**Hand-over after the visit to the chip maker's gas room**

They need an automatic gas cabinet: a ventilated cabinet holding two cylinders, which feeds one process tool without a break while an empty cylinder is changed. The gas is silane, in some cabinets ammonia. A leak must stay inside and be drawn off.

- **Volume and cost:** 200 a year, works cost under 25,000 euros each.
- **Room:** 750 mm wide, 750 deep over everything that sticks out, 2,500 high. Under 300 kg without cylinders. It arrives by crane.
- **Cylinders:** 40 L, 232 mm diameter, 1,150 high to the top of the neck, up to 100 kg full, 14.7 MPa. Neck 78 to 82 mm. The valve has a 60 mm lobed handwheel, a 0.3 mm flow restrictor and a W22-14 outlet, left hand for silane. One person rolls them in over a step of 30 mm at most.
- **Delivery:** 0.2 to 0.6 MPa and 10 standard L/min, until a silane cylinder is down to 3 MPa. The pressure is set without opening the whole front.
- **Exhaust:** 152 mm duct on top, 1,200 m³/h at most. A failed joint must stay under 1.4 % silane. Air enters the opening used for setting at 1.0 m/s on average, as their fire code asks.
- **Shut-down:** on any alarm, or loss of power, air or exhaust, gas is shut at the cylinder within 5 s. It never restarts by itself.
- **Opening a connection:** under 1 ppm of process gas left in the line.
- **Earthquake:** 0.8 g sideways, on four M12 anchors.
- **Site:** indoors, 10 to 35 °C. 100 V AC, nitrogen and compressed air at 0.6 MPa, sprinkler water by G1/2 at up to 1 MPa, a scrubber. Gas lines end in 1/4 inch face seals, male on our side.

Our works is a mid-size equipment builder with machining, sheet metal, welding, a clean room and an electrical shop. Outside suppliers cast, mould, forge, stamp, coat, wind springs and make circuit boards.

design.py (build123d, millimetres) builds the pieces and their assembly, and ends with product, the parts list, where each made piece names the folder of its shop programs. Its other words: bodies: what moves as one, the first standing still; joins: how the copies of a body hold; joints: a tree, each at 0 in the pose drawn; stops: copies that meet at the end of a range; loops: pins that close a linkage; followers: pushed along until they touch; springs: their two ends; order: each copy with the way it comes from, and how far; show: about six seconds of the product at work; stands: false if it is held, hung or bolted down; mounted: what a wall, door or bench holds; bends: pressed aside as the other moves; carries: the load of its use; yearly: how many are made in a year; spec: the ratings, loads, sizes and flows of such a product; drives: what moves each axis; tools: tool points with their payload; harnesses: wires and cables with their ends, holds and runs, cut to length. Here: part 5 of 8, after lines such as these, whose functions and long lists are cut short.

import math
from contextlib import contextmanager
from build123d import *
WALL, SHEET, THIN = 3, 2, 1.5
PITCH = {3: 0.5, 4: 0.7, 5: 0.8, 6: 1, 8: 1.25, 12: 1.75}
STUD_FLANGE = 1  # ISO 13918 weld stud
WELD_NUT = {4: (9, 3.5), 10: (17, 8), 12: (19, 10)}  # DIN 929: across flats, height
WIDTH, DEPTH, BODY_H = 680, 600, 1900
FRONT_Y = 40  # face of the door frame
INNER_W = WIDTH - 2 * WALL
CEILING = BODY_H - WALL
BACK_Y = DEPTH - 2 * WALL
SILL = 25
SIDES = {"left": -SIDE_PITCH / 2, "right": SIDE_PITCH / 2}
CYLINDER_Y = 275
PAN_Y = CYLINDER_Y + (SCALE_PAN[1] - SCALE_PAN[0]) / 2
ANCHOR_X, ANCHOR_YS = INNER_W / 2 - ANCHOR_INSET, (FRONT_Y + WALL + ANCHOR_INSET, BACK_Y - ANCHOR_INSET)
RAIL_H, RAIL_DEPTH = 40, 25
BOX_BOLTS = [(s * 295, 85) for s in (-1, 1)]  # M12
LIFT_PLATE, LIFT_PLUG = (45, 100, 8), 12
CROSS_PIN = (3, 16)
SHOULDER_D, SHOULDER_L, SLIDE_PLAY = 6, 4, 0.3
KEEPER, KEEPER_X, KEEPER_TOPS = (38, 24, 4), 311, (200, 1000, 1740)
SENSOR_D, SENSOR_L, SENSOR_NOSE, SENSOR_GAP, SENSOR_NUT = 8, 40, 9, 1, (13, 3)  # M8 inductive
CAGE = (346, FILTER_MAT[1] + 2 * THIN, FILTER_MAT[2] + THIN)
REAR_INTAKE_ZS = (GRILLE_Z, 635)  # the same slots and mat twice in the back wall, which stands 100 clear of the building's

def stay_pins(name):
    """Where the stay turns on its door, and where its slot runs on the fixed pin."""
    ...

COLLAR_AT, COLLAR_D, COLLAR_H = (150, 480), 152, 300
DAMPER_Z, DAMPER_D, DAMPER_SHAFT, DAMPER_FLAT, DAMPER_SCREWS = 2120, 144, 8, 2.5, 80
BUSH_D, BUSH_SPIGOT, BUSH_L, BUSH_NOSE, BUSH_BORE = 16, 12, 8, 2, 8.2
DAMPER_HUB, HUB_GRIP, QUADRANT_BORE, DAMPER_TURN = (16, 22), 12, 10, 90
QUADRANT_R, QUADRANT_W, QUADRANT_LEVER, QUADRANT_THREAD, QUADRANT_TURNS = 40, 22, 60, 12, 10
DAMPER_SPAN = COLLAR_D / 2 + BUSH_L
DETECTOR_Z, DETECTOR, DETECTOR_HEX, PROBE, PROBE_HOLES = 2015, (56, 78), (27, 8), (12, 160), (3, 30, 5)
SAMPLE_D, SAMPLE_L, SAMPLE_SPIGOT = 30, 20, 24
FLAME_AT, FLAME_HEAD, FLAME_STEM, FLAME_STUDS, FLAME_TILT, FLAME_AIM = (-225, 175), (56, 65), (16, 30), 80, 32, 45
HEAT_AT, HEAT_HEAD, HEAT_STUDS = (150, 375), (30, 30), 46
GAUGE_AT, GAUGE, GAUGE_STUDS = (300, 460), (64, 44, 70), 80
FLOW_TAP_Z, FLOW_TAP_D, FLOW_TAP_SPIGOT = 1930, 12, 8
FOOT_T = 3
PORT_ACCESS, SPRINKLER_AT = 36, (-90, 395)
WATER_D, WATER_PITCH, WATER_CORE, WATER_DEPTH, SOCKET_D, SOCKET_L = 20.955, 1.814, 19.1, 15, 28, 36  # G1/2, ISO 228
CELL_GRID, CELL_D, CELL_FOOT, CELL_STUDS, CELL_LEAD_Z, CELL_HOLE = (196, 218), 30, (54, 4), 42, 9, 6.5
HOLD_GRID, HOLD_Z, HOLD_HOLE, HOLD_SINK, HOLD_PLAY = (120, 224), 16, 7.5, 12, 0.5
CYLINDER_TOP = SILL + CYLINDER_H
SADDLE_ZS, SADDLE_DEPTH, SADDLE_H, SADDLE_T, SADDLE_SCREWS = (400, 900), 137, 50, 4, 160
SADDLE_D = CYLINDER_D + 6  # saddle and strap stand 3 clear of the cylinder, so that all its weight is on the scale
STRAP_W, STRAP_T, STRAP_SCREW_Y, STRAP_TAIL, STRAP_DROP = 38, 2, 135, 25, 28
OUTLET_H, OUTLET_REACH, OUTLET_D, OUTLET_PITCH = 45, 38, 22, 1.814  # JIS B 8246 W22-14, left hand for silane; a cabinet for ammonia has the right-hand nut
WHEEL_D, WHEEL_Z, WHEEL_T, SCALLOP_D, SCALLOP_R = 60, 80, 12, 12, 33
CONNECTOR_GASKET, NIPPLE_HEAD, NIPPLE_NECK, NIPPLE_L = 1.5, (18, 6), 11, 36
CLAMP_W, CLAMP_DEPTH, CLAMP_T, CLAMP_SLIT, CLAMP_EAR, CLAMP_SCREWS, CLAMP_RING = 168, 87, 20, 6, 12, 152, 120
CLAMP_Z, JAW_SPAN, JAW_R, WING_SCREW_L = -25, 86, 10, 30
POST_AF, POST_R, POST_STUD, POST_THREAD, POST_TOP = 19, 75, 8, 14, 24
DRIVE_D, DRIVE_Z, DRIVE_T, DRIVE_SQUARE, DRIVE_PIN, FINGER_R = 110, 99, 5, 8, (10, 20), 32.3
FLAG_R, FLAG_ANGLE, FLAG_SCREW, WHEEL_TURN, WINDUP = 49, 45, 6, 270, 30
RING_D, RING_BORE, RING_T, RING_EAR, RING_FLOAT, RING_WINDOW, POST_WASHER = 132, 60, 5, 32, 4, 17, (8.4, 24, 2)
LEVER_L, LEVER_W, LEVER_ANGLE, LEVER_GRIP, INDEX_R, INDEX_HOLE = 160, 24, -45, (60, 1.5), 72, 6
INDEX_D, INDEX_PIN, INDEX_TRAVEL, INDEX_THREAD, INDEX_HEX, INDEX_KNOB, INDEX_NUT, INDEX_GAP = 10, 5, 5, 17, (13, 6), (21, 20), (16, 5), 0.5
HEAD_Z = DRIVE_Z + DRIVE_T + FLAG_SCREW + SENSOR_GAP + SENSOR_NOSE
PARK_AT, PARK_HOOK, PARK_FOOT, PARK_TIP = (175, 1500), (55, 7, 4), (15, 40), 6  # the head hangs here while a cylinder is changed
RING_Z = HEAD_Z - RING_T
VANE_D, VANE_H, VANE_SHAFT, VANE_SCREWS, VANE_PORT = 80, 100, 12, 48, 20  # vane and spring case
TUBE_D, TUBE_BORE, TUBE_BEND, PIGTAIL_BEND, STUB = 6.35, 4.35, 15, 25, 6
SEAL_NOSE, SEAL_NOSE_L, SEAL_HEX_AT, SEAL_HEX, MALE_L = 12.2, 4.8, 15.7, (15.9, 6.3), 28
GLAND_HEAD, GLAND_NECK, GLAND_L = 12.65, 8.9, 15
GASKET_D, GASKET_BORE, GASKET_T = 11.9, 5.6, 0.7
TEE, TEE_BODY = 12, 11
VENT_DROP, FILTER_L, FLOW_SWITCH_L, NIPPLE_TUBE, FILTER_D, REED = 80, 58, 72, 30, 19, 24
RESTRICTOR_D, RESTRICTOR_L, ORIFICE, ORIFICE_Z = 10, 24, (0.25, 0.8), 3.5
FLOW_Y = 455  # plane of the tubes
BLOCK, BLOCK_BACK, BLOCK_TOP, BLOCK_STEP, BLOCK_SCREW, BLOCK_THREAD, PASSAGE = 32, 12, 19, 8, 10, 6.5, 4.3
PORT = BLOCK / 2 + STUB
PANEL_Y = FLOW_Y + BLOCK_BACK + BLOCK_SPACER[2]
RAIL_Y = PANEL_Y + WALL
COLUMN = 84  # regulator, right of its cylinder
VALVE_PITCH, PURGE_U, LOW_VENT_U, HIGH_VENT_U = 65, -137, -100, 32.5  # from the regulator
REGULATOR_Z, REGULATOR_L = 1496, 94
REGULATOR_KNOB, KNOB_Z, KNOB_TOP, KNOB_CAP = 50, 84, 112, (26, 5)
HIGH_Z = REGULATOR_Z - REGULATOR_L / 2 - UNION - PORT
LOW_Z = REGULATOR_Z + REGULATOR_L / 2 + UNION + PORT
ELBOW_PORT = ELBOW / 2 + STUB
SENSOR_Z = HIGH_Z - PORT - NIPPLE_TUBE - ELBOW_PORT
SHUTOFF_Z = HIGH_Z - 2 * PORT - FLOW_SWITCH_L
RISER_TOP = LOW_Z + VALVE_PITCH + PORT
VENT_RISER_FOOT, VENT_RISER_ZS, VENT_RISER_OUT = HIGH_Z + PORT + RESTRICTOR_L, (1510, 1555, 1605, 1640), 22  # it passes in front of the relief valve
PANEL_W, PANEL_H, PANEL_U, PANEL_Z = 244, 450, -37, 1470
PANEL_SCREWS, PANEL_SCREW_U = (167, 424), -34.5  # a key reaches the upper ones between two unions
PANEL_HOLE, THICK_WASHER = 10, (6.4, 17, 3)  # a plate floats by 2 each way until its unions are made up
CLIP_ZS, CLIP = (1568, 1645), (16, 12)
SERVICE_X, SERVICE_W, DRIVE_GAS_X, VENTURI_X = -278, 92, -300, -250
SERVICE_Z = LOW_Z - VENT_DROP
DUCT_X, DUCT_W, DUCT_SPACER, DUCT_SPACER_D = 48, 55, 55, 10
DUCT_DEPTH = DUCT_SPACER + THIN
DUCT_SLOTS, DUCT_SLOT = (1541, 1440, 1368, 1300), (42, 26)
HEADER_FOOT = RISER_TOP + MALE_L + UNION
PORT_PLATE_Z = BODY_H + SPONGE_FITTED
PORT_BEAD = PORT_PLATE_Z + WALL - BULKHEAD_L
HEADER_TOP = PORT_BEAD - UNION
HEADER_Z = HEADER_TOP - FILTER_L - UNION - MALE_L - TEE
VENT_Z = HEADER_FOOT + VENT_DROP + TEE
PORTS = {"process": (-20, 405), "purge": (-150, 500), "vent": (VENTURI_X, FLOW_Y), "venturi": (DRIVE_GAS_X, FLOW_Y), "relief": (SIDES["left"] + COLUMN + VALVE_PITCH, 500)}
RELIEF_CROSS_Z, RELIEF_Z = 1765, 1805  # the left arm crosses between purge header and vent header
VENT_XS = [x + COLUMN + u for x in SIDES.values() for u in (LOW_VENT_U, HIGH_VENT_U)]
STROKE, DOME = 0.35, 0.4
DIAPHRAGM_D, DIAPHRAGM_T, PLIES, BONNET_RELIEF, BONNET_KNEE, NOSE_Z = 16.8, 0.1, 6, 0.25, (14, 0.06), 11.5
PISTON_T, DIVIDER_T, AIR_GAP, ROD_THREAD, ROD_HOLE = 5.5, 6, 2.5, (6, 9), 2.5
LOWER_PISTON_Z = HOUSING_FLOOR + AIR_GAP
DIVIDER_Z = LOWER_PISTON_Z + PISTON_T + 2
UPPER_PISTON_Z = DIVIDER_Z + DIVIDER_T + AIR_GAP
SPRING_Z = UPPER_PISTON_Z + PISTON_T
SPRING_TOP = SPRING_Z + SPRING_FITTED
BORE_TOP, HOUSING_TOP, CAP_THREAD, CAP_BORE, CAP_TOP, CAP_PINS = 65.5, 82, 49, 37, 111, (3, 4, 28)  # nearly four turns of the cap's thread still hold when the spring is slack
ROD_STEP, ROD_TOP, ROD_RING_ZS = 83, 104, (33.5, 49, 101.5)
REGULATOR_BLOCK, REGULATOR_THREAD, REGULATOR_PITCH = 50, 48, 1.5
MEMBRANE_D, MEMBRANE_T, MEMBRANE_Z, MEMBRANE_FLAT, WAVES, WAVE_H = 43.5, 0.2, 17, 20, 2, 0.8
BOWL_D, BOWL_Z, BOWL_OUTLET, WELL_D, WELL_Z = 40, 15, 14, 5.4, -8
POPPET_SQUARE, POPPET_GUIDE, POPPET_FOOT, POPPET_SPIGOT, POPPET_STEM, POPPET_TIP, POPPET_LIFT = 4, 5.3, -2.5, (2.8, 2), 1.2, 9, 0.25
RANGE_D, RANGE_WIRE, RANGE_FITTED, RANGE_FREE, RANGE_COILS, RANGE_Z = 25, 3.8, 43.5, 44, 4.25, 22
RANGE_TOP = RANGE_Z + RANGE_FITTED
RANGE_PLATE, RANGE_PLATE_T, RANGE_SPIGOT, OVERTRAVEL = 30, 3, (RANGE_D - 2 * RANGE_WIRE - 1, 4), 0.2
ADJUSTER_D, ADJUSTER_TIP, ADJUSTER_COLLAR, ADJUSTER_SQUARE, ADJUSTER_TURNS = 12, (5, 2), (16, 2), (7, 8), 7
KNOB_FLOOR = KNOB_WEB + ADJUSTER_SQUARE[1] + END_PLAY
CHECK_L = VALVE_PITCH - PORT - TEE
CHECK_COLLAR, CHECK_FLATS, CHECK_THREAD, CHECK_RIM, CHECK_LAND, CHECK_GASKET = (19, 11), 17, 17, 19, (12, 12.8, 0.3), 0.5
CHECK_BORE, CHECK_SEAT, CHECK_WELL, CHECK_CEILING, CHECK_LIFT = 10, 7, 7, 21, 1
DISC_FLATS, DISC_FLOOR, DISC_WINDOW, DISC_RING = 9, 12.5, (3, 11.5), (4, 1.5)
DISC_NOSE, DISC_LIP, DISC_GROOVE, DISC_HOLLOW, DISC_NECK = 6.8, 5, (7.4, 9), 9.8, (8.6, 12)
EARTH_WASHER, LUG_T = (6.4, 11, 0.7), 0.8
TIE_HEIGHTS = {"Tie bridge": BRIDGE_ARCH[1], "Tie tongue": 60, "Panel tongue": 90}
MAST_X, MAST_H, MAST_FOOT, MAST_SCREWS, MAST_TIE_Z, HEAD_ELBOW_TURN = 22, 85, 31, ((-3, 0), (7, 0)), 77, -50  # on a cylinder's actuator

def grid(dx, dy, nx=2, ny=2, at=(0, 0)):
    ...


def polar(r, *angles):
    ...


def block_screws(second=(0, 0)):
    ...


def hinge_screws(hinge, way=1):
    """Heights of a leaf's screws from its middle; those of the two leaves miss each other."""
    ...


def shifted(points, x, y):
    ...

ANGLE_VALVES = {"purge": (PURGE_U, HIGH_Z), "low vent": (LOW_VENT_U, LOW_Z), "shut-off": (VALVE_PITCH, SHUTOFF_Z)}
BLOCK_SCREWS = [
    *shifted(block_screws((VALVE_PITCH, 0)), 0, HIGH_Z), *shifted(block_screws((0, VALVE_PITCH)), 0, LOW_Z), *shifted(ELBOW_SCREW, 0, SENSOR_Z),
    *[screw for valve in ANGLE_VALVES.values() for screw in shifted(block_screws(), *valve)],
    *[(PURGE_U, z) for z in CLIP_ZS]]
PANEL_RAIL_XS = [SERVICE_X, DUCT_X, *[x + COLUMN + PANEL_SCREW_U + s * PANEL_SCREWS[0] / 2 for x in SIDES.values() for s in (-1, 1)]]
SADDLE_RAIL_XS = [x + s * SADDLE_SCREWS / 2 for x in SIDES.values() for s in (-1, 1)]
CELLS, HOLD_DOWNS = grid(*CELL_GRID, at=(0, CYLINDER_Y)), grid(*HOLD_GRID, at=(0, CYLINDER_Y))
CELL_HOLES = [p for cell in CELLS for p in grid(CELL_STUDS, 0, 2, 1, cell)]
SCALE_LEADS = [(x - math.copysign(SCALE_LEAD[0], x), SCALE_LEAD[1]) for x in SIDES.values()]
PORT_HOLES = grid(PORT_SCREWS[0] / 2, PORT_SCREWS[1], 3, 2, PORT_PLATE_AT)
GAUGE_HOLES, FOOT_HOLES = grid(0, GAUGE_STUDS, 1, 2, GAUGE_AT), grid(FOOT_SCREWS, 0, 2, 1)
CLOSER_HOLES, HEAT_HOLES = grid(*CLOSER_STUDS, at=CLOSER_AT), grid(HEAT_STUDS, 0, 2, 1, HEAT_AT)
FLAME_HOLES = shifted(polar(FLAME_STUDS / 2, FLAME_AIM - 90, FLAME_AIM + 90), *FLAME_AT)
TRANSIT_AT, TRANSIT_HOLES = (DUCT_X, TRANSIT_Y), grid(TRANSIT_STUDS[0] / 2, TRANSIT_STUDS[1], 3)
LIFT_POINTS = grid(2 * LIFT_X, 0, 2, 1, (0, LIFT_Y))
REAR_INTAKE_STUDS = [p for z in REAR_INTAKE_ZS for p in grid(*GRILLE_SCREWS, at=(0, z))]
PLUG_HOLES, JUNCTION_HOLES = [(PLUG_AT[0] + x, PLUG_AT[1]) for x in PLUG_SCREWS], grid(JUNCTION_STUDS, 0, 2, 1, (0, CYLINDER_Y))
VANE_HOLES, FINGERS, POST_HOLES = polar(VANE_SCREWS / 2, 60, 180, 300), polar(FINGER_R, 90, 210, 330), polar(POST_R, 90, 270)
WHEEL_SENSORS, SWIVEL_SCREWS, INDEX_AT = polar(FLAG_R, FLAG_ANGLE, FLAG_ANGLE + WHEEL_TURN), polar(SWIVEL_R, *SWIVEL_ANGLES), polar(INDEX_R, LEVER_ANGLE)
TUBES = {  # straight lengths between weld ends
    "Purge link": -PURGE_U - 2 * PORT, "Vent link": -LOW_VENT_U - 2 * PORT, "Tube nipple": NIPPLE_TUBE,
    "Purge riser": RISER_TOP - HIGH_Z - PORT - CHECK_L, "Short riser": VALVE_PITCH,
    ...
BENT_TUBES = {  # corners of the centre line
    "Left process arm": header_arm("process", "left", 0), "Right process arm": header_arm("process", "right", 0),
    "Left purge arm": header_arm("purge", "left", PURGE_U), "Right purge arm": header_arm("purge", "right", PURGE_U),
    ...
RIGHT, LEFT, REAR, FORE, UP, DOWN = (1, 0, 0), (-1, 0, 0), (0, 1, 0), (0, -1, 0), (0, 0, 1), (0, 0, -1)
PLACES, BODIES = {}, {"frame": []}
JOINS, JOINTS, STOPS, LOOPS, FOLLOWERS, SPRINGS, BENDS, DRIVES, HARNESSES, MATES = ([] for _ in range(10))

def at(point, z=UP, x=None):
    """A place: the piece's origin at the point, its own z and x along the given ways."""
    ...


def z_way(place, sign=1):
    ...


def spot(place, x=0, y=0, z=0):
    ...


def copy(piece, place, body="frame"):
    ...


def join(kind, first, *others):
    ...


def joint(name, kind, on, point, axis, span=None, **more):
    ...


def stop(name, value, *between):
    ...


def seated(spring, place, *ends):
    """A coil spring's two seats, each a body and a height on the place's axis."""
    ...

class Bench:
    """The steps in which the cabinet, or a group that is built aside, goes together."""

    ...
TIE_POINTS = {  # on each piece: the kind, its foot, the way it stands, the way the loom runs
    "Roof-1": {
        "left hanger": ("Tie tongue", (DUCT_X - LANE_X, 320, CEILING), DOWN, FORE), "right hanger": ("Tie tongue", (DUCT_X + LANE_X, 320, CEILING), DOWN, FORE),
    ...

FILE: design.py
PANEL_LINES = {  # the angle to which a valve's elbow or a transducer's plug is swivelled, where its line joins the loom, its column and row in the transit
    "venturi valve": (25, "left upper far", (0, 0)), "left low vent valve": (190, "left upper far", (1, 1)), "left outlet valve": (-40, "slot 1", (1, 0)),
    "left isolation valve": (35, "slot 2", (2, 1)), "left high vent valve": (30, "slot 2", (2, 0)), "left purge valve": (-30, "left lower", (3, 1)),
    "left shut-off valve": (5, "slot 4", (3, 0)), "left delivery pressure": (-20, "slot 1", (3, 4)), "left cylinder pressure": (10, "slot 3", (3, 3)),
    "left flow switch": (None, "slot 3", (4, 4)),
    "right low vent valve": (205, "slot 1", (4, 0)), "right outlet valve": (235, "right upper", (4, 1)), "right purge valve": (145, "slot 2", (5, 0)),
    "right isolation valve": (205, "right lower", (5, 1)), "right high vent valve": (215, "right lower far", (6, 0)), "right shut-off valve": (115, "right lower far", (6, 1)),
    "right delivery pressure": (210, "right upper", (5, 4)), "right cylinder pressure": (170, "right lower", (5, 3)), "right flow switch": (None, "right lower far", (6, 4))}
TIES, EARTHS, FITTINGS, SENSORS, GLANDS, STAGES, TRANSIT_BORES = ({} for _ in range(7))


def fit_ties(bench, *hosts):
    for host in hosts:
        for name, (piece, foot, out, along) in TIE_POINTS.get(host, {}).items():
            place = at(foot, out if piece == "Tie bridge" else tuple(Vector(along).cross(Vector(out))), along)
            TIES[name] = bench.put(piece, place, out, to=host), Vector(foot) + Vector(out) * TIE_HEIGHTS[piece], out, along


# ---- Body
def beside_collar(z):
    return at((COLLAR_AT[0] + COLLAR_D / 2, COLLAR_AT[1], z), RIGHT)


def build_shell():
    shell = Bench("shell")
    back = shell.put("Back wall", at((0, BACK_Y, CEILING / 2), FORE))
    shell.put_all("Stud M4x12", [at((x, BACK_Y + WALL, z), FORE) for x, z in REAR_INTAKE_STUDS], REAR, to=back, by="press")
    left, right = [shell.put(piece, at((s * WIDTH / 2, (DEPTH + FRONT_Y) / 2, BODY_H / 2), (s, 0, 0)), to=back) for piece, s in (("Left wall", -1), ("Right wall", 1))]
    rails = [("Saddle rail", SADDLE_RAIL_XS, z - STRAP_DROP) for z in SADDLE_ZS] + [("Panel rail", PANEL_RAIL_XS, PANEL_Z + s * PANEL_SCREWS[1] / 2) for s in (-1, 1)]
    for i, (piece, xs, z) in enumerate(rails, 1):
        cross = Bench(f"cross rail {i}")
        rail = cross.put(piece, at((0, RAIL_Y, z), FORE), to=[left, right])
        cross.put_all("Clinch nut M6", [at((x, RAIL_Y + WALL, z), REAR) for x in xs], to=rail, by="press")
        fit_ties(cross, rail)
        shell.fit(cross, UP, BODY_H + RAIL_H - z)
    shell.put_all("Latch keeper", [at((KEEPER_X, FRONT_Y + WALL, z - KEEPER[1] / 2), FORE) for z in KEEPER_TOPS], to=right, path=[(-50, 0, 0), (0, -50, 0)])
    shell.put("Switch bracket", DOOR_SWITCH, UP, 300, to=right)
    for wall, s in ((left, -1), (right, 1)):
        shell.put("Parking hook", at((s * INNER_W / 2, *PARK_AT), (0, s, 0), (-s, 0, 0)), (-s, 0, 0), to=wall)
        fit_ties(shell, wall)
    floor = shell.put("Floor", at((0, 0, SILL)), DOWN, to=[left, right, back])
    for side, x in SIDES.items():
        pit = Bench(f"{side} scale pan")
        tray = pit.put("Scale pan", at((x, PAN_Y, 0), DOWN, LEFT), to=floor)
        pit.put_all("Stud M4x12", [at((x + u, y, 0)) for u, y in CELL_HOLES + JUNCTION_HOLES], DOWN, to=tray, by="press")
        pit.put_all("Standoff M5x16", [at((x + u, y, 0)) for u, y in HOLD_DOWNS], DOWN, to=tray, by="press")
        fit_ties(pit, tray)
        shell.fit(pit, DOWN)
    for x, wall, ways in ((-ANCHOR_X, left, (RIGHT, FORE)), (ANCHOR_X, right, (REAR, LEFT))):
        for y, end, way in zip(ANCHOR_YS, (floor, back), ways):
            shell.put("Anchor plate", at((x, y, 0), UP, way), DOWN, to=[wall, end])  # welded from below and ground flush
    top = Bench("roof")
    roof = top.put("Roof", at((0, 0, BODY_H)), to=[left, right, back])
    top.put_all("Weld nut M12", [at((*p, CEILING), DOWN) for p in BOX_BOLTS], to=roof)  # nuts and plates are welded gas-tight all round
    for p, wall, way in zip(LIFT_POINTS, (left, right), (LEFT, RIGHT)):
        plate = top.put("Lifting plate", at((*p, CEILING), DOWN, way), to=[roof, wall])
        top.put("Weld nut M12", at((*p, CEILING - LIFT_PLATE[2]), DOWN), to=plate)
    top.put_all("Stud M4x20", [at((*p, CEILING)) for p in shifted(TRANSIT_HOLES, *TRANSIT_AT)], DOWN, to=roof, by="press")
    top.put_all("Stud M5x16", [at((*p, BODY_H), DOWN) for p in CLOSER_HOLES + FLAME_HOLES + HEAT_HOLES], UP, to=roof, by="press")
    top.put_all("Stud M5x16", [at((*p, CEILING)) for p in PORT_HOLES], DOWN, to=roof, by="press")
    top.put_all("Stud M4x12", [at((*p, CEILING)) for p in GAUGE_HOLES], DOWN, to=roof, by="press")
    collar = top.put("Exhaust collar", at((*COLLAR_AT, CEILING)), to=roof)
    for s in (-1, 1):
        top.put("Damper bush", at((COLLAR_AT[0] + s * COLLAR_D / 2, COLLAR_AT[1], DAMPER_Z), (s, 0, 0)), to=collar)
    top.put("Flow tap", FLOW_TAP, to=collar)
    top.put("Quadrant post", beside_collar(DAMPER_Z - QUADRANT_R), to=collar)
    top.put("Sample socket", beside_collar(DETECTOR_Z), to=collar)
    fit_ties(top, roof)
    shell.fit(top, UP, 80)
    return shell


def way_out(x, *first):
    """After the first moves: forward, toward the middle to clear the jamb, and out through the opening."""
    return [*first, (0, -130, 0), (-math.copysign(50, x), 0, 0), (0, -INSIDE, 0)]


def fit_sensor(bench, name, place, *onward):
    sensor = Bench(f"sensor {len(PLACES.get('Inductive sensor', [])) + 1}", bench.body)
    SENSORS[name] = sensor.put("Inductive sensor", place)
    sensor.put("Sensor nut", place * Pos(0, 0, -WALL - SENSOR_NUT[1]))
    bench.fit(sensor, path=[z_way(place, -2 * SENSOR_L), *onward])
    bench.put("Sensor nut", place, path=[z_way(place, SENSOR_NOSE + 3), *onward])


def fit_earth(bench, name, place, sheet, t=None):
    """A stud on a spot bare of paint, clinched through a sheet of t or else welded on, with a serrated washer for the wire's lug. The wire leaves along x."""
    if t:
        stud = bench.put("Stud M6x16", place * Pos(0, 0, -t), z_way(place, -1), to=sheet, by="press")
    else:
        stud, place = bench.put("Weld stud M6x12", place, to=sheet), place * Pos(0, 0, STUD_FLANGE)
    bench.put("Serrated washer M6", place)
    EARTHS[name] = stud, place * Pos(0, 0, EARTH_WASHER[2])


def clamp_lug(bench, name, **more):
    bench.put("Nut M6", EARTHS[name][1] * Pos(0, 0, LUG_T) * Rot(0, 0, 30), **more)


def fit_exhaust(bench):
    middle = (*COLLAR_AT, DAMPER_Z)
    shaft, blade = at(middle, RIGHT, DOWN), at(middle, FORE) * Pos(0, 0, DAMPER_FLAT)
    spindle, end = Bench("damper spindle", "damper"), shaft * Pos(0, 0, DAMPER_SPAN)
    rod = spindle.put("Damper shaft", shaft)
    lever = Bench("damper lever", "damper")
    quadrant = lever.put("Damper quadrant", end * Pos(0, 0, DAMPER_HUB[1]), to=lever.put("Damper hub", end))
    spindle.fit(lever, RIGHT)
    spindle.put("Hub pin", end * Pos(0, CROSS_PIN[1] / 2, HUB_GRIP / 2) * Rot(90, 0, 0), to=rod, by="press")
    bench.fit(spindle, RIGHT, 2 * DAMPER_SPAN + 30)
    bench.put("Wave washer M8", shaft * Pos(0, 0, -DAMPER_SPAN - 0.5), LEFT, body="damper")
    bench.put("Lock nut M8", at((middle[0] - DAMPER_SPAN - 0.6, *middle[1:]), LEFT), body="damper")
    bench.put("Damper blade", blade, UP, COLLAR_H, body="damper")
    bench.put_all("Button screw M3x8", [blade * Pos(x, 0, THIN) for x, _ in grid(DAMPER_SCREWS, 0, 2, 1)], body="damper", path=[(0, -12, 0), (0, 0, 100)])
    clamp = end * Pos(QUADRANT_R, 0, DAMPER_HUB[1] + WALL)
    screw = bench.put("Thumb screw", clamp, body="damper screw")
    joint("damper", "hinge", "frame", middle, RIGHT, [0, DAMPER_TURN], after={"damper screw": 180}, holds_by=[screw, quadrant])
    joint("damper screw", "screw", "frame", spot(clamp), RIGHT, [0, 360 * QUADRANT_TURNS], pitch=PITCH[6], comes_out=True)
    for angle in (0, DAMPER_TURN):
        stop("damper", angle, quadrant, screw)
    bench.put("Suction gauge", at((*GAUGE_AT, BODY_H), UP, FORE))  # its dial faces the right side, and the touch panel repeats it
    bench.put_all("Nut M4", [at((*p, BODY_H + FOOT_T)) for p in GAUGE_HOLES])
    elbow, fitting = FLOW_TAP * Pos(0, 0, BUSH_L), at((GAUGE_AT[0], GAUGE_AT[1] - GAUGE[0] / 2, FLOW_TAP_Z), FORE)
    FITTINGS.update({"flow tap": bench.put("Push-in elbow", elbow), "suction gauge": bench.put("Push-in fitting", fitting)})
    bench.put("Gas detector", beside_collar(DETECTOR_Z) * Pos(0, 0, SAMPLE_L), travel=PROBE[1] + 10)
    for i, z in enumerate(REAR_INTAKE_ZS, 1):
        intake = Bench(f"rear intake {i}")
        cage = intake.put("Filter cage", at((0, BACK_Y - CAGE[2], z), FORE, LEFT))
        intake.put("Filter mat", at((0, BACK_Y, z), REAR), to=cage, by="rests")
        bench.fit(intake, FORE, DEPTH)
    bench.put_all("Nut M4", [at((x, BACK_Y - THIN, z), FORE) for x, z in REAR_INTAKE_STUDS])
    bench.put("Heat detector", at((*HEAT_AT, CEILING), DOWN), path=[(0, 0, -70), (0, -INSIDE, 0)])
    bench.put_all("Nut M5", [at((*p, CEILING - FOOT_T), DOWN) for p in HEAT_HOLES])
    fit_sensor(bench, "door switch", DOOR_SWITCH, (-50, 0, 0), (0, -INSIDE, 0))


def fit_flame_detector(bench):
    place = at((*FLAME_AT, CEILING), DOWN, (*polar(1, FLAME_AIM - 90)[0], 0))
    bench.put("Flame detector", place, path=[(0, 0, -45), (0, -INSIDE, 0)])
    bench.put_all("Nut M5", [at((*p, CEILING - FOOT_T), DOWN) for p in FLAME_HOLES])


def fit_stand(bench, side):
    """A cylinder's scale and its two saddles."""
    x, lead = SIDES[side], SCALE_LEADS[side == "right"]
    cells = bench.put_all("Load cell", [at((x + u, y, WALL)) for u, y in CELLS])
    bench.put_all("Nut M4", [at((x + u, y, WALL + CELL_FOOT[1])) for u, y in CELL_HOLES])
    SENSORS[f"{side} scale"] = bench.put("Cell junction", at((x, CYLINDER_Y, WALL)))
    STAGES[f"{side} scale"] = bench.put_all("Nut M4", [at((x + u, y, WALL + FOOT_T)) for u, y in JUNCTION_HOLES])[0]
    bench.put("Scale platform", at((x, CYLINDER_Y, SILL)), to=cells, by="rests")
    bench.put_all("Shoulder screw", [at((x + u, y, HOLD_Z)) for u, y in HOLD_DOWNS])
    bench.put_all("Floor plug", [at((math.copysign(ANCHOR_X, x), y, SILL)) for y in ANCHOR_YS], to="Floor-1", by="snap")
    bench.put("Floor grommet", at((*lead, SILL)), to="Floor-1", by="snap")
    for i, z in enumerate(SADDLE_ZS, 1):
        cradle = Bench(f"{side} saddle {i}")
        saddle = cradle.put("Saddle", at((x, CYLINDER_Y, z)))
        for s in (-1, 1):
            cradle.put("Clinch nut M6", at((x + s * (SADDLE_D / 2 - SADDLE_T), CYLINDER_Y + STRAP_SCREW_Y, z - STRAP_DROP), (-s, 0, 0)), to=saddle, by="press",
                       path=[(-10 * s, 0, 0), (0, 0, -SADDLE_H)])
        bench.fit(cradle, FORE, INSIDE)
        bench.put_all("Cap screw M6x12", [at((u, RAIL_Y - SADDLE_T, z - STRAP_DROP), FORE) for u, _ in grid(SADDLE_SCREWS, 0, 2, 1, (x, 0))])


# ---- Gas system
def on_panel(x, z, turn=0):
    return at((x, FLOW_Y, z), FORE) * Rot(0, 0, turn)


def weld_run(bench, last, point, way, *pieces):
    """Tubes and inline parts, butt welded end to end by an orbital head. Gives the last of them and its free end."""
    lengths = {**TUBES, "Gas filter": FILTER_L, "Flow switch": FLOW_SWITCH_L, "Vent restrictor": RESTRICTOR_L}
    point = Vector(point)
    for piece in pieces:
        if piece == "Male connector":
            point += Vector(way) * MALE_L
            last = bench.put(piece, at(point, tuple(-Vector(way))), way, to=last)
        elif piece == "Seal gland":
            point += Vector(way) * GLAND_L
            place, pair = at(point, tuple(-Vector(way)), UP if way[0] else RIGHT), Bench(f"gland {len(PLACES.get(piece, [])) + 1}")
            gland = pair.put(piece, place, to=last)
            pair.put("Seal nut", place)
            bench.fit(pair, way)
            last = gland
        else:
            last = bench.put(piece, at(point, way), way, to=last)
            point += Vector(way) * lengths[piece]
    return last, tuple(point)


@contextmanager
def check_valve(bench, name, last, point, way, spring="Check spring", onward=False):
    """A check or relief valve, which passes gas onward or back. Gives bench, half and end for the run beyond it, and is closed once that is welded."""
    end, near, beyond, slide = Vector(point) + Vector(way) * CHECK_L, Bench(f"{name} foot"), Bench(f"{name} run"), Bench(f"{name} poppet", name)
    place, inlet, outlet = (at(point, way), near, beyond) if onward else (at(end, tuple(-Vector(way))), beyond, near)
    body, cap = inlet.put("Check body", place), outlet.put("Check cap", place)
    outlet.put("Check nut", place)
    bench.fit(near, way)
    join("weld", last, body if onward else cap)
    yield beyond, cap if onward else body, tuple(end)
    poppet = slide.put("Check poppet", place)
    slide.put("O-ring 4x1.5", place * Pos(0, 0, sum(DISC_GROOVE) / 2), in_place="opened")
    coil = slide.put(spring, place * Pos(0, 0, DISC_FLOOR), body="frame")
    back = tuple(-Vector(way))
    beyond.fit(slide, back)
    beyond.put("Check gasket", place * Pos(0, 0, CHECK_RIM), back)
    bench.fit(beyond, way)
    seated(coil, place, (name, DISC_FLOOR), ("frame", CHECK_CEILING))
    joint(name, "slide", "frame", spot(place, z=DISC_FLOOR), z_way(place), [0, CHECK_LIFT], holds_by="load")
    stop(name, 0, poppet, body)
    stop(name, CHECK_LIFT, poppet, cap)

def build_regulator(side, place):
    knob, slide, follower = f"{side} regulator", f"{side} regulator valve", f"{side} regulator poppet"
    regulator, sensing, top = Bench(knob), Bench(f"{knob} diaphragm", slide), Bench(f"{knob} bonnet", knob)
    body = regulator.put("Regulator body", place)
    seated(regulator.put("Poppet spring", place * Pos(0, 0, WELL_Z)), place, ("frame", WELL_Z), (follower, POPPET_FOOT))
    poppet = regulator.put("Regulator poppet", place, body=follower)
    seat = regulator.put("Regulator seat", place, to=body, by="press")
    retainer = regulator.put("Seat retainer", place)
    hub = sensing.put("Diaphragm hub", place)
    BENDS.append([sensing.put("Regulator diaphragm", place), body])
    plate = sensing.put("Diaphragm plate", place)
    sensing.put("Nut M6", place * Pos(0, 0, RANGE_Z + RANGE_SPIGOT[1]))
    regulator.fit(sensing, FORE)
    seated(regulator.put("Range spring", place * Pos(0, 0, RANGE_Z)), place, (slide, RANGE_Z), (knob, RANGE_TOP))
    bonnet = top.put("Regulator bonnet", place, body="frame")
    screw = top.put("Adjusting screw", place, REAR, KNOB_TOP)
    top.put("Spring button", place, REAR, KNOB_TOP)
    regulator.fit(top, FORE, KNOB_Z)
    regulator.put("Bonnet nut", place, travel=KNOB_TOP)
    grip = regulator.put("Regulator knob", place, body=knob)
    regulator.put("Large washer M4", place * Pos(0, 0, KNOB_FLOOR), body=knob)
    regulator.put("Button screw M4x8", place * Pos(0, 0, KNOB_FLOOR + 1), body=knob)
    regulator.put("Regulator cap", place, to=grip, by="press", body=knob)
    regulator.put("Regulator foot", place * Pos(0, 0, -BLOCK_BACK), REAR)
    regulator.put_all("Button screw M5x8", [at(spot(place, *p, -BLOCK_BACK - WALL), REAR) for p in block_screws()])
    joint(knob, "screw", "frame", spot(place, z=KNOB_Z), REAR, [0, 360 * ADJUSTER_TURNS], pitch=REGULATOR_PITCH)
    stop(knob, 0, screw, bonnet)
    stop(knob, 360 * ADJUSTER_TURNS, grip, bonnet)
    joint(slide, "slide", "frame", spot(place, z=MEMBRANE_Z), REAR, [-OVERTRAVEL, POPPET_LIFT], holds_by="load")
    stop(slide, -OVERTRAVEL, plate, bonnet)
    stop(slide, POPPET_LIFT, hub, retainer)
    joint(follower, "slide", "frame", spot(place), REAR, [0, POPPET_LIFT])
    stop(follower, 0, poppet, seat)
    FOLLOWERS.append({"joint": follower, "between": [poppet, hub], "toward": -1})
    return regulator


def fit_valve(bench, name, block, x, z):
    """Seat, diaphragm and actuator of one valve."""
    place = on_panel(x, z)
    join("stake", block, bench.put("Valve seat", place))
    foils = [bench.put("Valve diaphragm", place * Pos(0, 0, i * DIAPHRAGM_T)) for i in range(PLIES)]
    bench.put("Valve bonnet", place)

    def with_rings(piece, body, *rings):
        group = Bench(f"{name} {piece.lower()}", body)
        carrier = group.put(piece, place)
        group.steps.append({"put": [copy(ring, place * Pos(0, 0, high), body) for ring, high in rings], "in_place": "opened"})
        return group, carrier

    actuator = Bench(f"{name} actuator")
    housing = actuator.put("Actuator housing", place)
    group, lower = with_rings("Lower piston", name, ("O-ring 40.5x2", LOWER_PISTON_Z + PISTON_T / 2), *[("O-ring 5.5x1.5", high) for high in ROD_RING_ZS[:2]])
    actuator.fit(group, FORE, 50)
    group, divider = with_rings("Actuator divider", "frame", ("O-ring 43.5x2", DIVIDER_Z + DIVIDER_T / 2))
    actuator.fit(group, FORE)
    join("press", divider, housing)
    group, upper = with_rings("Upper piston", name, ("O-ring 43.5x2", UPPER_PISTON_Z + PISTON_T / 2), ("O-ring 5.5x1.5", ROD_RING_ZS[2]))
    actuator.fit(group, FORE)
    spring = actuator.put("Valve spring", place * Pos(0, 0, SPRING_Z))
    actuator.put("Stroke shim", place * Pos(0, 0, HOUSING_TOP))
    cap = actuator.put("Actuator cap", place)
    button = actuator.put("Valve button", place, REAR, to=lower, by="press", body=name)
    FITTINGS[name] = actuator.put("Push-in elbow", on_panel(x, z, PANEL_LINES[name][0]) * Pos(0, 0, CAP_TOP))
    bench.fit(actuator, FORE, 120)
    joint(name, "slide", "frame", spot(place, z=LOWER_PISTON_Z), FORE, [0, STROKE])
    stop(name, 0, button, foils[-1])
    stop(name, STROKE, upper, cap)
    seated(spring, place, (name, SPRING_Z), ("frame", SPRING_TOP))
    DRIVES.append({"joint": name, "by": [cap, upper], "rated": PILOT_FORCE, "peak": PILOT_FORCE, "speed": 17})


def fit_transducer(bench, name, piece, bead, way):
    bench.put("Seal gasket", at(bead, way))
    SENSORS[name] = bench.put(piece, at(bead, way) * Pos(0, 0, GASKET_T))


def tap_header(bench, name, last, point, way, piece, branch):
    """A tee with a transducer on its branch. Gives the tee and its free end."""
    middle = Vector(point) + Vector(way) * TEE
    tee = bench.put("Weld tee", at(middle, way, branch), to=last)
    _, bead = weld_run(bench, tee, middle + Vector(branch) * TEE, branch, "Male connector")
    fit_transducer(bench, name, piece, bead, branch)
    return tee, tuple(middle + Vector(way) * TEE)


def build_panel(side):
    x, panel = SIDES[side] + COLUMN, Bench(f"{side} panel")
    vent_x = x + VALVE_PITCH

    def angle_body(bench, kind, last, way, piece="Angle valve body"):
        u, z = ANGLE_VALVES[kind]
        return bench.put(piece, on_panel(x + u, z), way, to=last)

    high = panel.put("High-pressure block", on_panel(x, HIGH_Z))
    last, _ = weld_run(panel, high, (x - PORT, FLOW_Y, HIGH_Z), LEFT, "Purge link")
    purge = angle_body(panel, "purge", last, LEFT)
    with check_valve(panel, f"{side} purge check valve", purge, (x + PURGE_U, FLOW_Y, HIGH_Z + PORT), UP) as (run, last, end):
        riser, end = weld_run(run, last, end, UP, "Purge riser")
        weld_run(run, riser, end, UP, "Male connector")
    last, _ = weld_run(panel, high, (x, FLOW_Y, HIGH_Z - PORT), DOWN, "Tube nipple")
    last = panel.put("Sensor elbow", on_panel(x, SENSOR_Z), DOWN, to=last)
    _, high_tap = weld_run(panel, last, (x, FLOW_Y - BLOCK_STEP - STUB, SENSOR_Z), FORE, "Male connector")
    last, _ = weld_run(panel, high, (vent_x, FLOW_Y, HIGH_Z - PORT), DOWN, "Flow switch")
    SENSORS[f"{side} flow switch"] = last
    shutoff = angle_body(panel, "shut-off", last, DOWN, "Shut-off valve body")
    weld_run(panel, shutoff, (vent_x - PORT, FLOW_Y, SHUTOFF_Z), LEFT, "Male connector")
    vent, _ = weld_run(panel, high, (vent_x, FLOW_Y, HIGH_Z + PORT), UP, "Vent restrictor")
    _, end = weld_run(panel, high, (x, FLOW_Y, HIGH_Z + PORT), UP, "Seal gland")
    panel.put("Seal gasket", at(end))
    panel.fit(build_regulator(side, on_panel(x, REGULATOR_Z)), UP, 150)
    panel.put("Seal gasket", at((x, FLOW_Y, REGULATOR_Z + REGULATOR_L / 2)))

    outlet = Bench(f"{side} low side")
    low = outlet.put("Low-pressure block", on_panel(x, LOW_Z))
    weld_run(outlet, low, (x, FLOW_Y, LOW_Z - PORT), DOWN, "Seal gland")
    weld_run(outlet, low, (x, FLOW_Y, RISER_TOP), UP, "Male connector")
    _, low_tap = weld_run(outlet, low, (x, FLOW_Y - BLOCK_STEP - STUB, LOW_Z), FORE, "Male connector")
    last, _ = weld_run(outlet, low, (x - PORT, FLOW_Y, LOW_Z), LEFT, "Vent link")
    low_vent = angle_body(outlet, "low vent", last, LEFT)
    weld_run(outlet, low_vent, (x + LOW_VENT_U, FLOW_Y, LOW_Z + PORT), UP, "Short riser", "Male connector")
    with check_valve(outlet, f"{side} relief valve", low, (x + PORT, FLOW_Y, LOW_Z), RIGHT, "Relief spring", onward=True) as (run, last, _):
        elbow = run.put("Weld elbow", at((vent_x, FLOW_Y, LOW_Z), UP, LEFT), RIGHT, to=last)
        weld_run(run, elbow, (vent_x, FLOW_Y, LOW_Z + TEE), UP, "Relief riser", "Male connector")
    panel.fit(outlet, UP, 60)
    leg = Bench(f"{side} vent riser")
    weld_run(leg, leg.put("Vent riser", at((vent_x, FLOW_Y, VENT_RISER_FOOT)), to=vent), (x + HIGH_VENT_U, FLOW_Y, RISER_TOP), UP, "Male connector")
    panel.fit(leg, path=[(0, 0, 2), (0, -KNOB_TOP - 20, 0)])

    panel.put_all("Tube clip", [on_panel(x + PURGE_U, z) for z in CLIP_ZS], REAR, to=riser, by="snap")
    panel.put_all("Block spacer", [at((x + u, PANEL_Y, z), FORE) for u, z in BLOCK_SCREWS], REAR)
    backing, feet = Bench(f"{side} panel plate"), shifted(FOOT_HOLES, x, REGULATOR_Z)
    plate = backing.put("Panel plate", at((x, PANEL_Y, 0), FORE))
    backing.put_all("Standoff M5x12", [at((u, RAIL_Y, z), FORE) for u, z in feet], REAR, to=plate, by="press")
    fit_ties(backing, plate)
    panel.fit(backing, REAR, TIE_HEIGHTS["Panel tongue"] + 20)
    panel.put_all("Cap screw M4x20", [at((x + u, RAIL_Y, z), REAR) for u, z in BLOCK_SCREWS])
    panel.put_all("Button screw M5x10", [at((u, FLOW_Y + BLOCK_BACK, z), FORE) for u, z in feet], travel=KNOB_TOP + 30)
    valves = [("purge", purge, PURGE_U, HIGH_Z), ("isolation", high, 0, HIGH_Z), ("high vent", high, VALVE_PITCH, HIGH_Z),
              ("shut-off", shutoff, VALVE_PITCH, SHUTOFF_Z), ("low vent", low_vent, LOW_VENT_U, LOW_Z), ("outlet", low, 0, LOW_Z + VALVE_PITCH)]
    for kind, block, u, z in valves:
        fit_valve(panel, f"{side} {kind} valve", block, x + u, z)
    fit_transducer(panel, f"{side} cylinder pressure", "Cylinder transducer", high_tap, FORE)
    fit_transducer(panel, f"{side} delivery pressure", "Line transducer", low_tap, FORE)
    return panel


def build_service_panel():
    panel = Bench("service panel")
    body = panel.put("Angle valve body", on_panel(DRIVE_GAS_X, SERVICE_Z))
    with check_valve(panel, "venturi check valve", body, (DRIVE_GAS_X, FLOW_Y, SERVICE_Z + PORT), UP) as beyond:
        weld_run(*beyond, UP, "Venturi riser", "Male connector")
    feed = panel.put("Venturi feed", at((DRIVE_GAS_X, FLOW_Y, SERVICE_Z)), RIGHT, to=body)
    weld_run(panel, feed, (VENTURI_X, FLOW_Y, RISER_TOP), UP, "Male connector")
    screws = shifted(block_screws(), DRIVE_GAS_X, SERVICE_Z)
    panel.put_all("Block spacer", [at((x, PANEL_Y, z), FORE) for x, z in screws], REAR)
    panel.put("Service plate", at((SERVICE_X, PANEL_Y, PANEL_Z), FORE), REAR)
    panel.put_all("Cap screw M4x20", [at((x, RAIL_Y, z), REAR) for x, z in screws])
    fit_valve(panel, "venturi valve", body, DRIVE_GAS_X, SERVICE_Z)
    return panel


def build_header(port, u):
    """Joins the two panels' process outlets, or their purge inlets, to one roof port."""
    header = Bench(f"{port} header")
    tee = header.put("Weld tee", at((*PORTS[port], HEADER_Z), RIGHT, UP))
    for side, way in (("left", LEFT), ("right", RIGHT)):
        foot = (SIDES[side] + COLUMN + u, FLOW_Y, HEADER_FOOT)
        weld_run(header, header.put(f"{side.title()} {port} arm", at(foot), way, to=tee), foot, DOWN, "Seal gland")
    riser = tee, (*PORTS[port], HEADER_Z + TEE)
    if port == "purge":
        riser = tap_header(header, "purge pressure", *weld_run(header, *riser, UP, "Tube nipple"), UP, "Line transducer", RIGHT)
        weld_run(header, *riser, UP, "Purge inlet tube", "Seal gland")
    else:  # the filter comes out between two unions
        _, bead = weld_run(header, *riser, UP, "Male connector")
        header.put("Seal gasket", at(bead))
        cartridge, foot = Bench("outlet filter"), (*PORTS[port], HEADER_TOP - FILTER_L)
        can, end = weld_run(cartridge, None, foot, UP, "Gas filter")
        weld_run(cartridge, can, end, UP, "Seal gland")
        weld_run(cartridge, can, foot, DOWN, "Seal gland")
        header.fit(cartridge, UP)
    return header


def build_relief_header():
    """Takes both relief valves past the venturi, at the tube's full bore, to a port of their own for the site's scrubber."""
    header = Bench("relief header")
    tee = header.put("Weld tee", at((*PORTS["relief"], RELIEF_Z)))
    for side, way in (("left", DOWN), ("right", RIGHT)):
        foot = (SIDES[side] + COLUMN + VALVE_PITCH, FLOW_Y, HEADER_FOOT)
        weld_run(header, header.put(f"{side.title()} relief arm", at(foot), way, to=tee), foot, DOWN, "Seal gland")
    weld_run(header, tee, (*PORTS["relief"], RELIEF_Z + TEE), UP, "Relief outlet tube", "Seal gland")
    return header


def build_vent_header():
    """Each of its four legs has a check valve, so that neither the site's vent nor the other side can flow back into a panel."""
    header, middle = Bench("vent header"), (VENTURI_X, FLOW_Y, VENT_Z)
    last = header.put("Venturi body", at(middle))
    weld_run(header, header.put("Venturi nozzle", at(middle, DOWN), to=last), (VENTURI_X, FLOW_Y, HEADER_FOOT + TUBES["Vent link"]), DOWN, "Vent link", "Seal gland")
    weld_run(header, header.put("Venturi diffuser", at(middle), to=last), (VENTURI_X, FLOW_Y, HEADER_TOP), UP, "Seal gland")
    run = weld_run(header, last, (VENTURI_X + ELBOW_PORT, FLOW_Y, VENT_Z), RIGHT, "Suction tube")
    run = tap_header(header, "vent pressure", *run, RIGHT, "Vacuum transducer", FORE)
    for x, spans, leg in zip(VENT_XS, ([], ["Short vent span"], ["Long vent span"]), ("left low", "left high", "right low")):
        last, _ = weld_run(header, *run, RIGHT, *spans)
        tee = header.put("Weld tee", at((x, FLOW_Y, VENT_Z), RIGHT, DOWN), to=last)
        with check_valve(header, f"{leg} vent check valve", tee, (x, FLOW_Y, VENT_Z - TEE), DOWN) as beyond:
            weld_run(*beyond, DOWN, "Check tail", "Seal gland")
        run = tee, (x + TEE, FLOW_Y, VENT_Z)
    with check_valve(header, "right high vent check valve", *run, RIGHT) as (leg, last, _):
        foot = (VENT_XS[-1], FLOW_Y, HEADER_FOOT)
        weld_run(leg, leg.put("Vent bend", at(foot), RIGHT, to=last), foot, DOWN, "Seal gland")
    return header


def fit_gas_system(bench):
    """The plates' screws are tightened last, when the unions have drawn plates and headers into line with the roof ports."""
    rows = [z for _, z in grid(0, PANEL_SCREWS[1], 1, 2, (0, PANEL_Z))]
    bench.put_all("Duct spacer", [at((DUCT_X, RAIL_Y, z), FORE) for z in rows], travel=INSIDE)
    duct = bench.put("Line duct", at((DUCT_X, RAIL_Y - DUCT_DEPTH, PANEL_Z), FORE), travel=INSIDE)
    bench.put_all("Duct grommet", [at((DUCT_X, RAIL_Y - DUCT_DEPTH, z), FORE) for z in DUCT_SLOTS], travel=INSIDE, to=duct, by="snap")
    bench.put_all("Cap screw M6x65", [at((DUCT_X, RAIL_Y - DUCT_DEPTH, z), FORE) for z in rows], travel=70)
    bench.fit(build_service_panel(), path=way_out(SERVICE_X))
    bench.fit(build_panel("left"), FORE, INSIDE)
    bench.fit(build_panel("right"), path=way_out(SIDES["right"]))
    mounts = [at((x, PANEL_Y, z), FORE) for x in PANEL_RAIL_XS if x != DUCT_X for z in rows]
    bench.put_all("Thick washer M6", mounts[::2])
    bench.put_all("Thick washer M6", mounts[1::2], path=[(0, -6, 0), (0, 0, 25), (0, -40, 0)])
    bench.put_all("Cap screw M6x16", [place * Pos(0, 0, THICK_WASHER[2]) for place in mounts])
    unions = [DRIVE_GAS_X, VENTURI_X, *[x + COLUMN + u for x in SIDES.values() for u in (PURGE_U, LOW_VENT_U, 0, HIGH_VENT_U, VALVE_PITCH)]]
    for s in (-1, 1):
        bench.put_all("Seal gasket", [at((x, FLOW_Y, RISER_TOP + MALE_L)) for x in unions if s * x > 0], path=way_out(s, (0, 0, 10)))
    bench.fit(build_header("purge", PURGE_U), path=[(0, 0, 14), (0, -300, 0), (0, 0, -60), (0, -INSIDE, 0)])
    bench.fit(build_relief_header(), path=[(0, 0, 14), (0, -300, 0), (-30, 0, -60), (0, -INSIDE, 0)])
    bench.fit(build_vent_header(), path=[(0, 0, 14), (0, -200, 0), (-30, 0, -60), (0, -INSIDE, 0)])
    bench.fit(build_header("process", 0), path=[(0, 0, 14), (0, -200, 0), (0, 0, -80), (0, -INSIDE, 0)])
    jumper, foot = Bench("venturi inlet"), (DRIVE_GAS_X, FLOW_Y, HEADER_FOOT)
    tube = jumper.put("Venturi inlet tube", at(foot))
    weld_run(jumper, tube, (*PORTS["venturi"], HEADER_TOP), UP, "Seal gland")
    weld_run(jumper, tube, foot, DOWN, "Seal gland")
    bench.fit(jumper, path=[(0, 0, 14), (0, -100, 0), (20, 0, -60), (0, -INSIDE, 0)])
    bench.put_all("Seal gasket", [at((*p, PORT_BEAD - GASKET_T)) for p in PORTS.values()])
    bench.put("Port gasket", at((0, 0, BODY_H)))
    bench.put_all("Gasket spacer", [at((*p, BODY_H)) for p in PORT_HOLES])
    ports = Bench("port plate")
    plate = ports.put("Port plate", at((0, 0, PORT_PLATE_Z)))
    socket = ports.put("Sprinkler socket", at((*SPRINKLER_AT, PORT_PLATE_Z)), to=plate)
    ports.put("Sprinkler", at((*SPRINKLER_AT, PORT_PLATE_Z)), DOWN)
    for name, port in zip(ports.put_all("Bulkhead union", [at((*p, PORT_BEAD)) for p in PORTS.values()]), PORTS.values()):
        MATES.append([name, "face seal 1/4 male", (*port, PORT_TOP), UP])
    MATES.append([socket, "G1/2", (*SPRINKLER_AT, PORT_PLATE_Z + SOCKET_L), UP])
    ports.put_all("Bulkhead nut", [at((*p, PORT_PLATE_Z), DOWN) for p in PORTS.values()])
    bench.fit(ports, UP, 220)
    bench.put_all("Nut M5", [at((*p, PORT_PLATE_Z + WALL)) for p in PORT_HOLES])
    bench.put_all("Seal gasket", [at((*p, PORT_TOP)) for p in PORTS.values()])
    bench.put_all("Port cap", [at((*p, PORT_TOP + GASKET_T)) for p in PORTS.values()])  # until the site's lines are connected


def load_cylinder(bench, side):
    x, wheel = SIDES[side], f"{side} cylinder valve"
    top, cylinder = at((x, CYLINDER_Y, CYLINDER_TOP)), Bench(f"{side} cylinder")
    parts = [copy("Cylinder", at((x, CYLINDER_Y, SILL))), copy("Cylinder valve", top), copy("Handwheel", top, wheel)]
    cylinder.step(parts, UP, 0)
    join("rests", parts[0], f"Scale platform-{len(PLACES['Cylinder'])}")
    bench.fit(cylinder, FORE, INSIDE)
    halves = [top * Rot(0, 0, turn) * Pos(0, 0, CLAMP_Z) for turn in (0, 180)]
    bench.put("Rear neck clamp", halves[0], to=parts[0], by="clamp", path=[(0, 20, 0), (0, 0, 125), (0, -INSIDE, 0)])
    bench.put("Front neck clamp", halves[1], FORE, INSIDE, to=parts[0], by="clamp")
    bench.put_all("Wing screw", [halves[1] * Pos(s * CLAMP_SCREWS / 2, CLAMP_SLIT / 2 + CLAMP_EAR, CLAMP_T / 2) * Rot(-90, 0, 0) for s in (-1, 1)], travel=INSIDE)
    connect_cylinder(bench, side, top)
    bench.put_all("Actuator post", [place * Pos(0, POST_R, CLAMP_T) for place in halves], path=[(0, 0, 20), (50, 0, 0), (0, -INSIDE, 0)])

    swivel, latch = f"{side} windup lever", f"{side} windup latch"
    head, seat = Bench(f"{side} valve actuator", swivel), top * Pos(0, 0, HEAD_Z + WALL)
    vane = [copy("Vane actuator", seat, swivel), copy("Vane shaft", seat, wheel)]
    head.step(vane, UP, 0)
    carrier, on_lever = Bench(f"{side} actuator plate", swivel), seat * Pos(*INDEX_AT[0])
    lever = carrier.put("Actuator plate", top * Pos(0, 0, HEAD_Z))
    carrier.put("Weld nut M10", on_lever, to=lever)
    carrier.put("Lever grip", top * Pos(0, 0, HEAD_Z) * Rot(0, 0, LEVER_ANGLE), (*polar(1, LEVER_ANGLE)[0], 0), LEVER_GRIP[0] + 10, to=lever, by="glue")
    head.fit(carrier, DOWN)
    head.put_all("Cap screw M4x8", [top * Pos(*p, HEAD_Z) * Rot(180, 0, 0) for p in VANE_HOLES])
    mast = head.put("Loom mast", seat * Pos(0, 0, VANE_H))
    TIES[f"{side} mast"] = mast, Vector(spot(seat, MAST_X, 0, VANE_H + MAST_TIE_Z)), RIGHT, UP
    head.put_all("Button screw M4x8", [seat * Pos(*p, VANE_H + SHEET) for p in MAST_SCREWS])
    FITTINGS[wheel] = head.put("Push-in elbow", seat * Pos(-VANE_PORT, 0, VANE_H) * Rot(0, 0, HEAD_ELBOW_TURN))
    for state, p in zip(("shut", "open"), WHEEL_SENSORS):
        fit_sensor(head, f"{side} wheel {state}", top * Pos(*p, HEAD_Z) * Rot(180, 0, 0))
    ring = head.put("Head ring", top * Pos(0, 0, RING_Z), DOWN, body="frame")
    guides = head.put_all("Shoulder screw", [top * Pos(*p, HEAD_Z) for p in SWIVEL_SCREWS], travel=VANE_H + 20, body="frame")
    plunger, index = Bench(f"{side} index plunger", swivel), on_lever * Pos(0, 0, INDEX_GAP + INDEX_THREAD - WALL)
    pin = copy("Index pin", index, latch)
    plunger.step([copy("Index body", index, swivel), pin], UP, 0)
    plunger.put("Thin nut M10", on_lever * Pos(0, 0, WELD_NUT[INDEX_D][1]), DOWN)
    head.fit(plunger, UP, VANE_H + 20)
    drive = Bench(f"{side} drive plate", wheel)
    plate = drive.put("Drive plate", top * Pos(0, 0, DRIVE_Z))
    drive.put_all("Drive pin", [top * Pos(*p, DRIVE_Z + DRIVE_T - DRIVE_PIN[1]) for p in FINGERS], DOWN, to=plate, by="press")
    drive.put("Cap screw M6x12", top * Pos(*WHEEL_SENSORS[0], DRIVE_Z + DRIVE_T))
    head.fit(drive, DOWN)
    under = top * Pos(0, 0, DRIVE_Z) * Rot(180, 0, 0)
    head.put("Large washer M4", under, body=wheel)
    head.put("Button screw M4x8", under * Pos(0, 0, 1), body=wheel)
    bench.fit(head, path=[(0, 0, 60), (0, -INSIDE, 0)])
    for piece, z in (("Large washer M8", HEAD_Z), ("Knurled nut M8", HEAD_Z + POST_WASHER[2])):
        bench.put_all(piece, [top * Pos(*p, z) for p in POST_HOLES], path=[(0, 0, POST_TOP), (-VANE_D, 0, 0), (0, -INSIDE, 0)])
    joint(swivel, "hinge", "frame", spot(seat), UP, [0, WINDUP], after={latch: INDEX_TRAVEL}, holds_by=[pin, ring])
    for angle in (0, WINDUP):
        stop(swivel, angle, lever, guides[0])
    joint(latch, "slide", swivel, spot(index), UP, [0, INDEX_TRAVEL])
    joint(wheel, "hinge", swivel, spot(top, z=WHEEL_Z), UP, [0, WHEEL_TURN])
    DRIVES.append({"joint": wheel, "by": vane, "rated": 8, "peak": 10, "speed": 90})


def connect_cylinder(bench, side, top):
    x = SIDES[side]
    pigtail, outlet = Bench(f"{side} pigtail"), at((x - OUTLET_REACH, CYLINDER_Y, CYLINDER_TOP + OUTLET_H), LEFT)
    nipple = pigtail.put("Connector nipple", outlet * Pos(0, 0, CONNECTOR_GASKET))
    MATES.append([pigtail.put("Connector nut", outlet * Pos(0, 0, CONNECTOR_GASKET), travel=60), "W22-14 left-hand cylinder outlet"])
    tube = pigtail.put("Pigtail", top * Pos(0, 0, OUTLET_H), LEFT, to=nipple)
    _, bead = weld_run(pigtail, tube, spot(top * Pos(0, 0, OUTLET_H), *BENT_TUBES["Pigtail"][-1]), RIGHT, "Gas filter", "Seal gland")
    pigtail.put("Seal gasket", at(bead, RIGHT))
    pigtail.put("Connector gasket", outlet, RIGHT)
    bench.fit(pigtail, path=[(-18, 0, 0), (0, -INSIDE, 0)])
    for z in SADDLE_ZS:
        place = at((x, CYLINDER_Y, z - STRAP_DROP))
        bench.steps.append({"put": [copy("Strap", place), copy("Strap buckle", place)], "from": FORE, "travel": INSIDE})
        for s in (-1, 1):
            end = at((x + s * (SADDLE_D / 2 + STRAP_T), CYLINDER_Y + STRAP_SCREW_Y, z - STRAP_DROP), (s, 0, 0))
            bench.put("Large washer M6", end, travel=15)
            bench.put("Cap screw M6x12", end * Pos(0, 0, 1.6), travel=15)


# ---- Door
def hinge_places(hinge, axis, z):
    """The fixed leaf, the moving leaf, and the screws in each."""
    fixed = at((*axis, z))
    leaves = fixed, fixed * Rot(180, 0, 0)
    return *leaves, *[[leaf * Pos(hinge["row"], hinge["knuckle"] / 2 - hinge["t"], high) * Rot(90, 0, 0) for high in hinge_screws(hinge)] for leaf in leaves]


def behind(screws, grip):
    return [place * Pos(0, 0, -grip) * Rot(180, 0, 0) for place in screws]


def fit_stay(bench, piece, fixed):
    """The stay on the lug of the door that lies on this bench; its slot runs on a pin of the fixed body."""
    name, (pivot, pin) = bench.body, stay_pins(bench.body)
    way = tuple((pin - pivot).normalized())
    stay = bench.put(piece, at(pivot, UP, way) * Pos(0, 0, -(SHOULDER_L + WALL) / 2), REAR, body=f"{name} stay")
    bench.put("Shoulder screw", at(pivot, DOWN), travel=20)
    joint(f"{name} stay", "hinge", name, tuple(pivot), DOWN)
    LOOPS.append({"between": [f"{name} stay", fixed], "type": "slot", "at": (pin.X, pin.Y, pin.Z - SHOULDER_L / 2), "axis": UP, "along": way})
    return stay
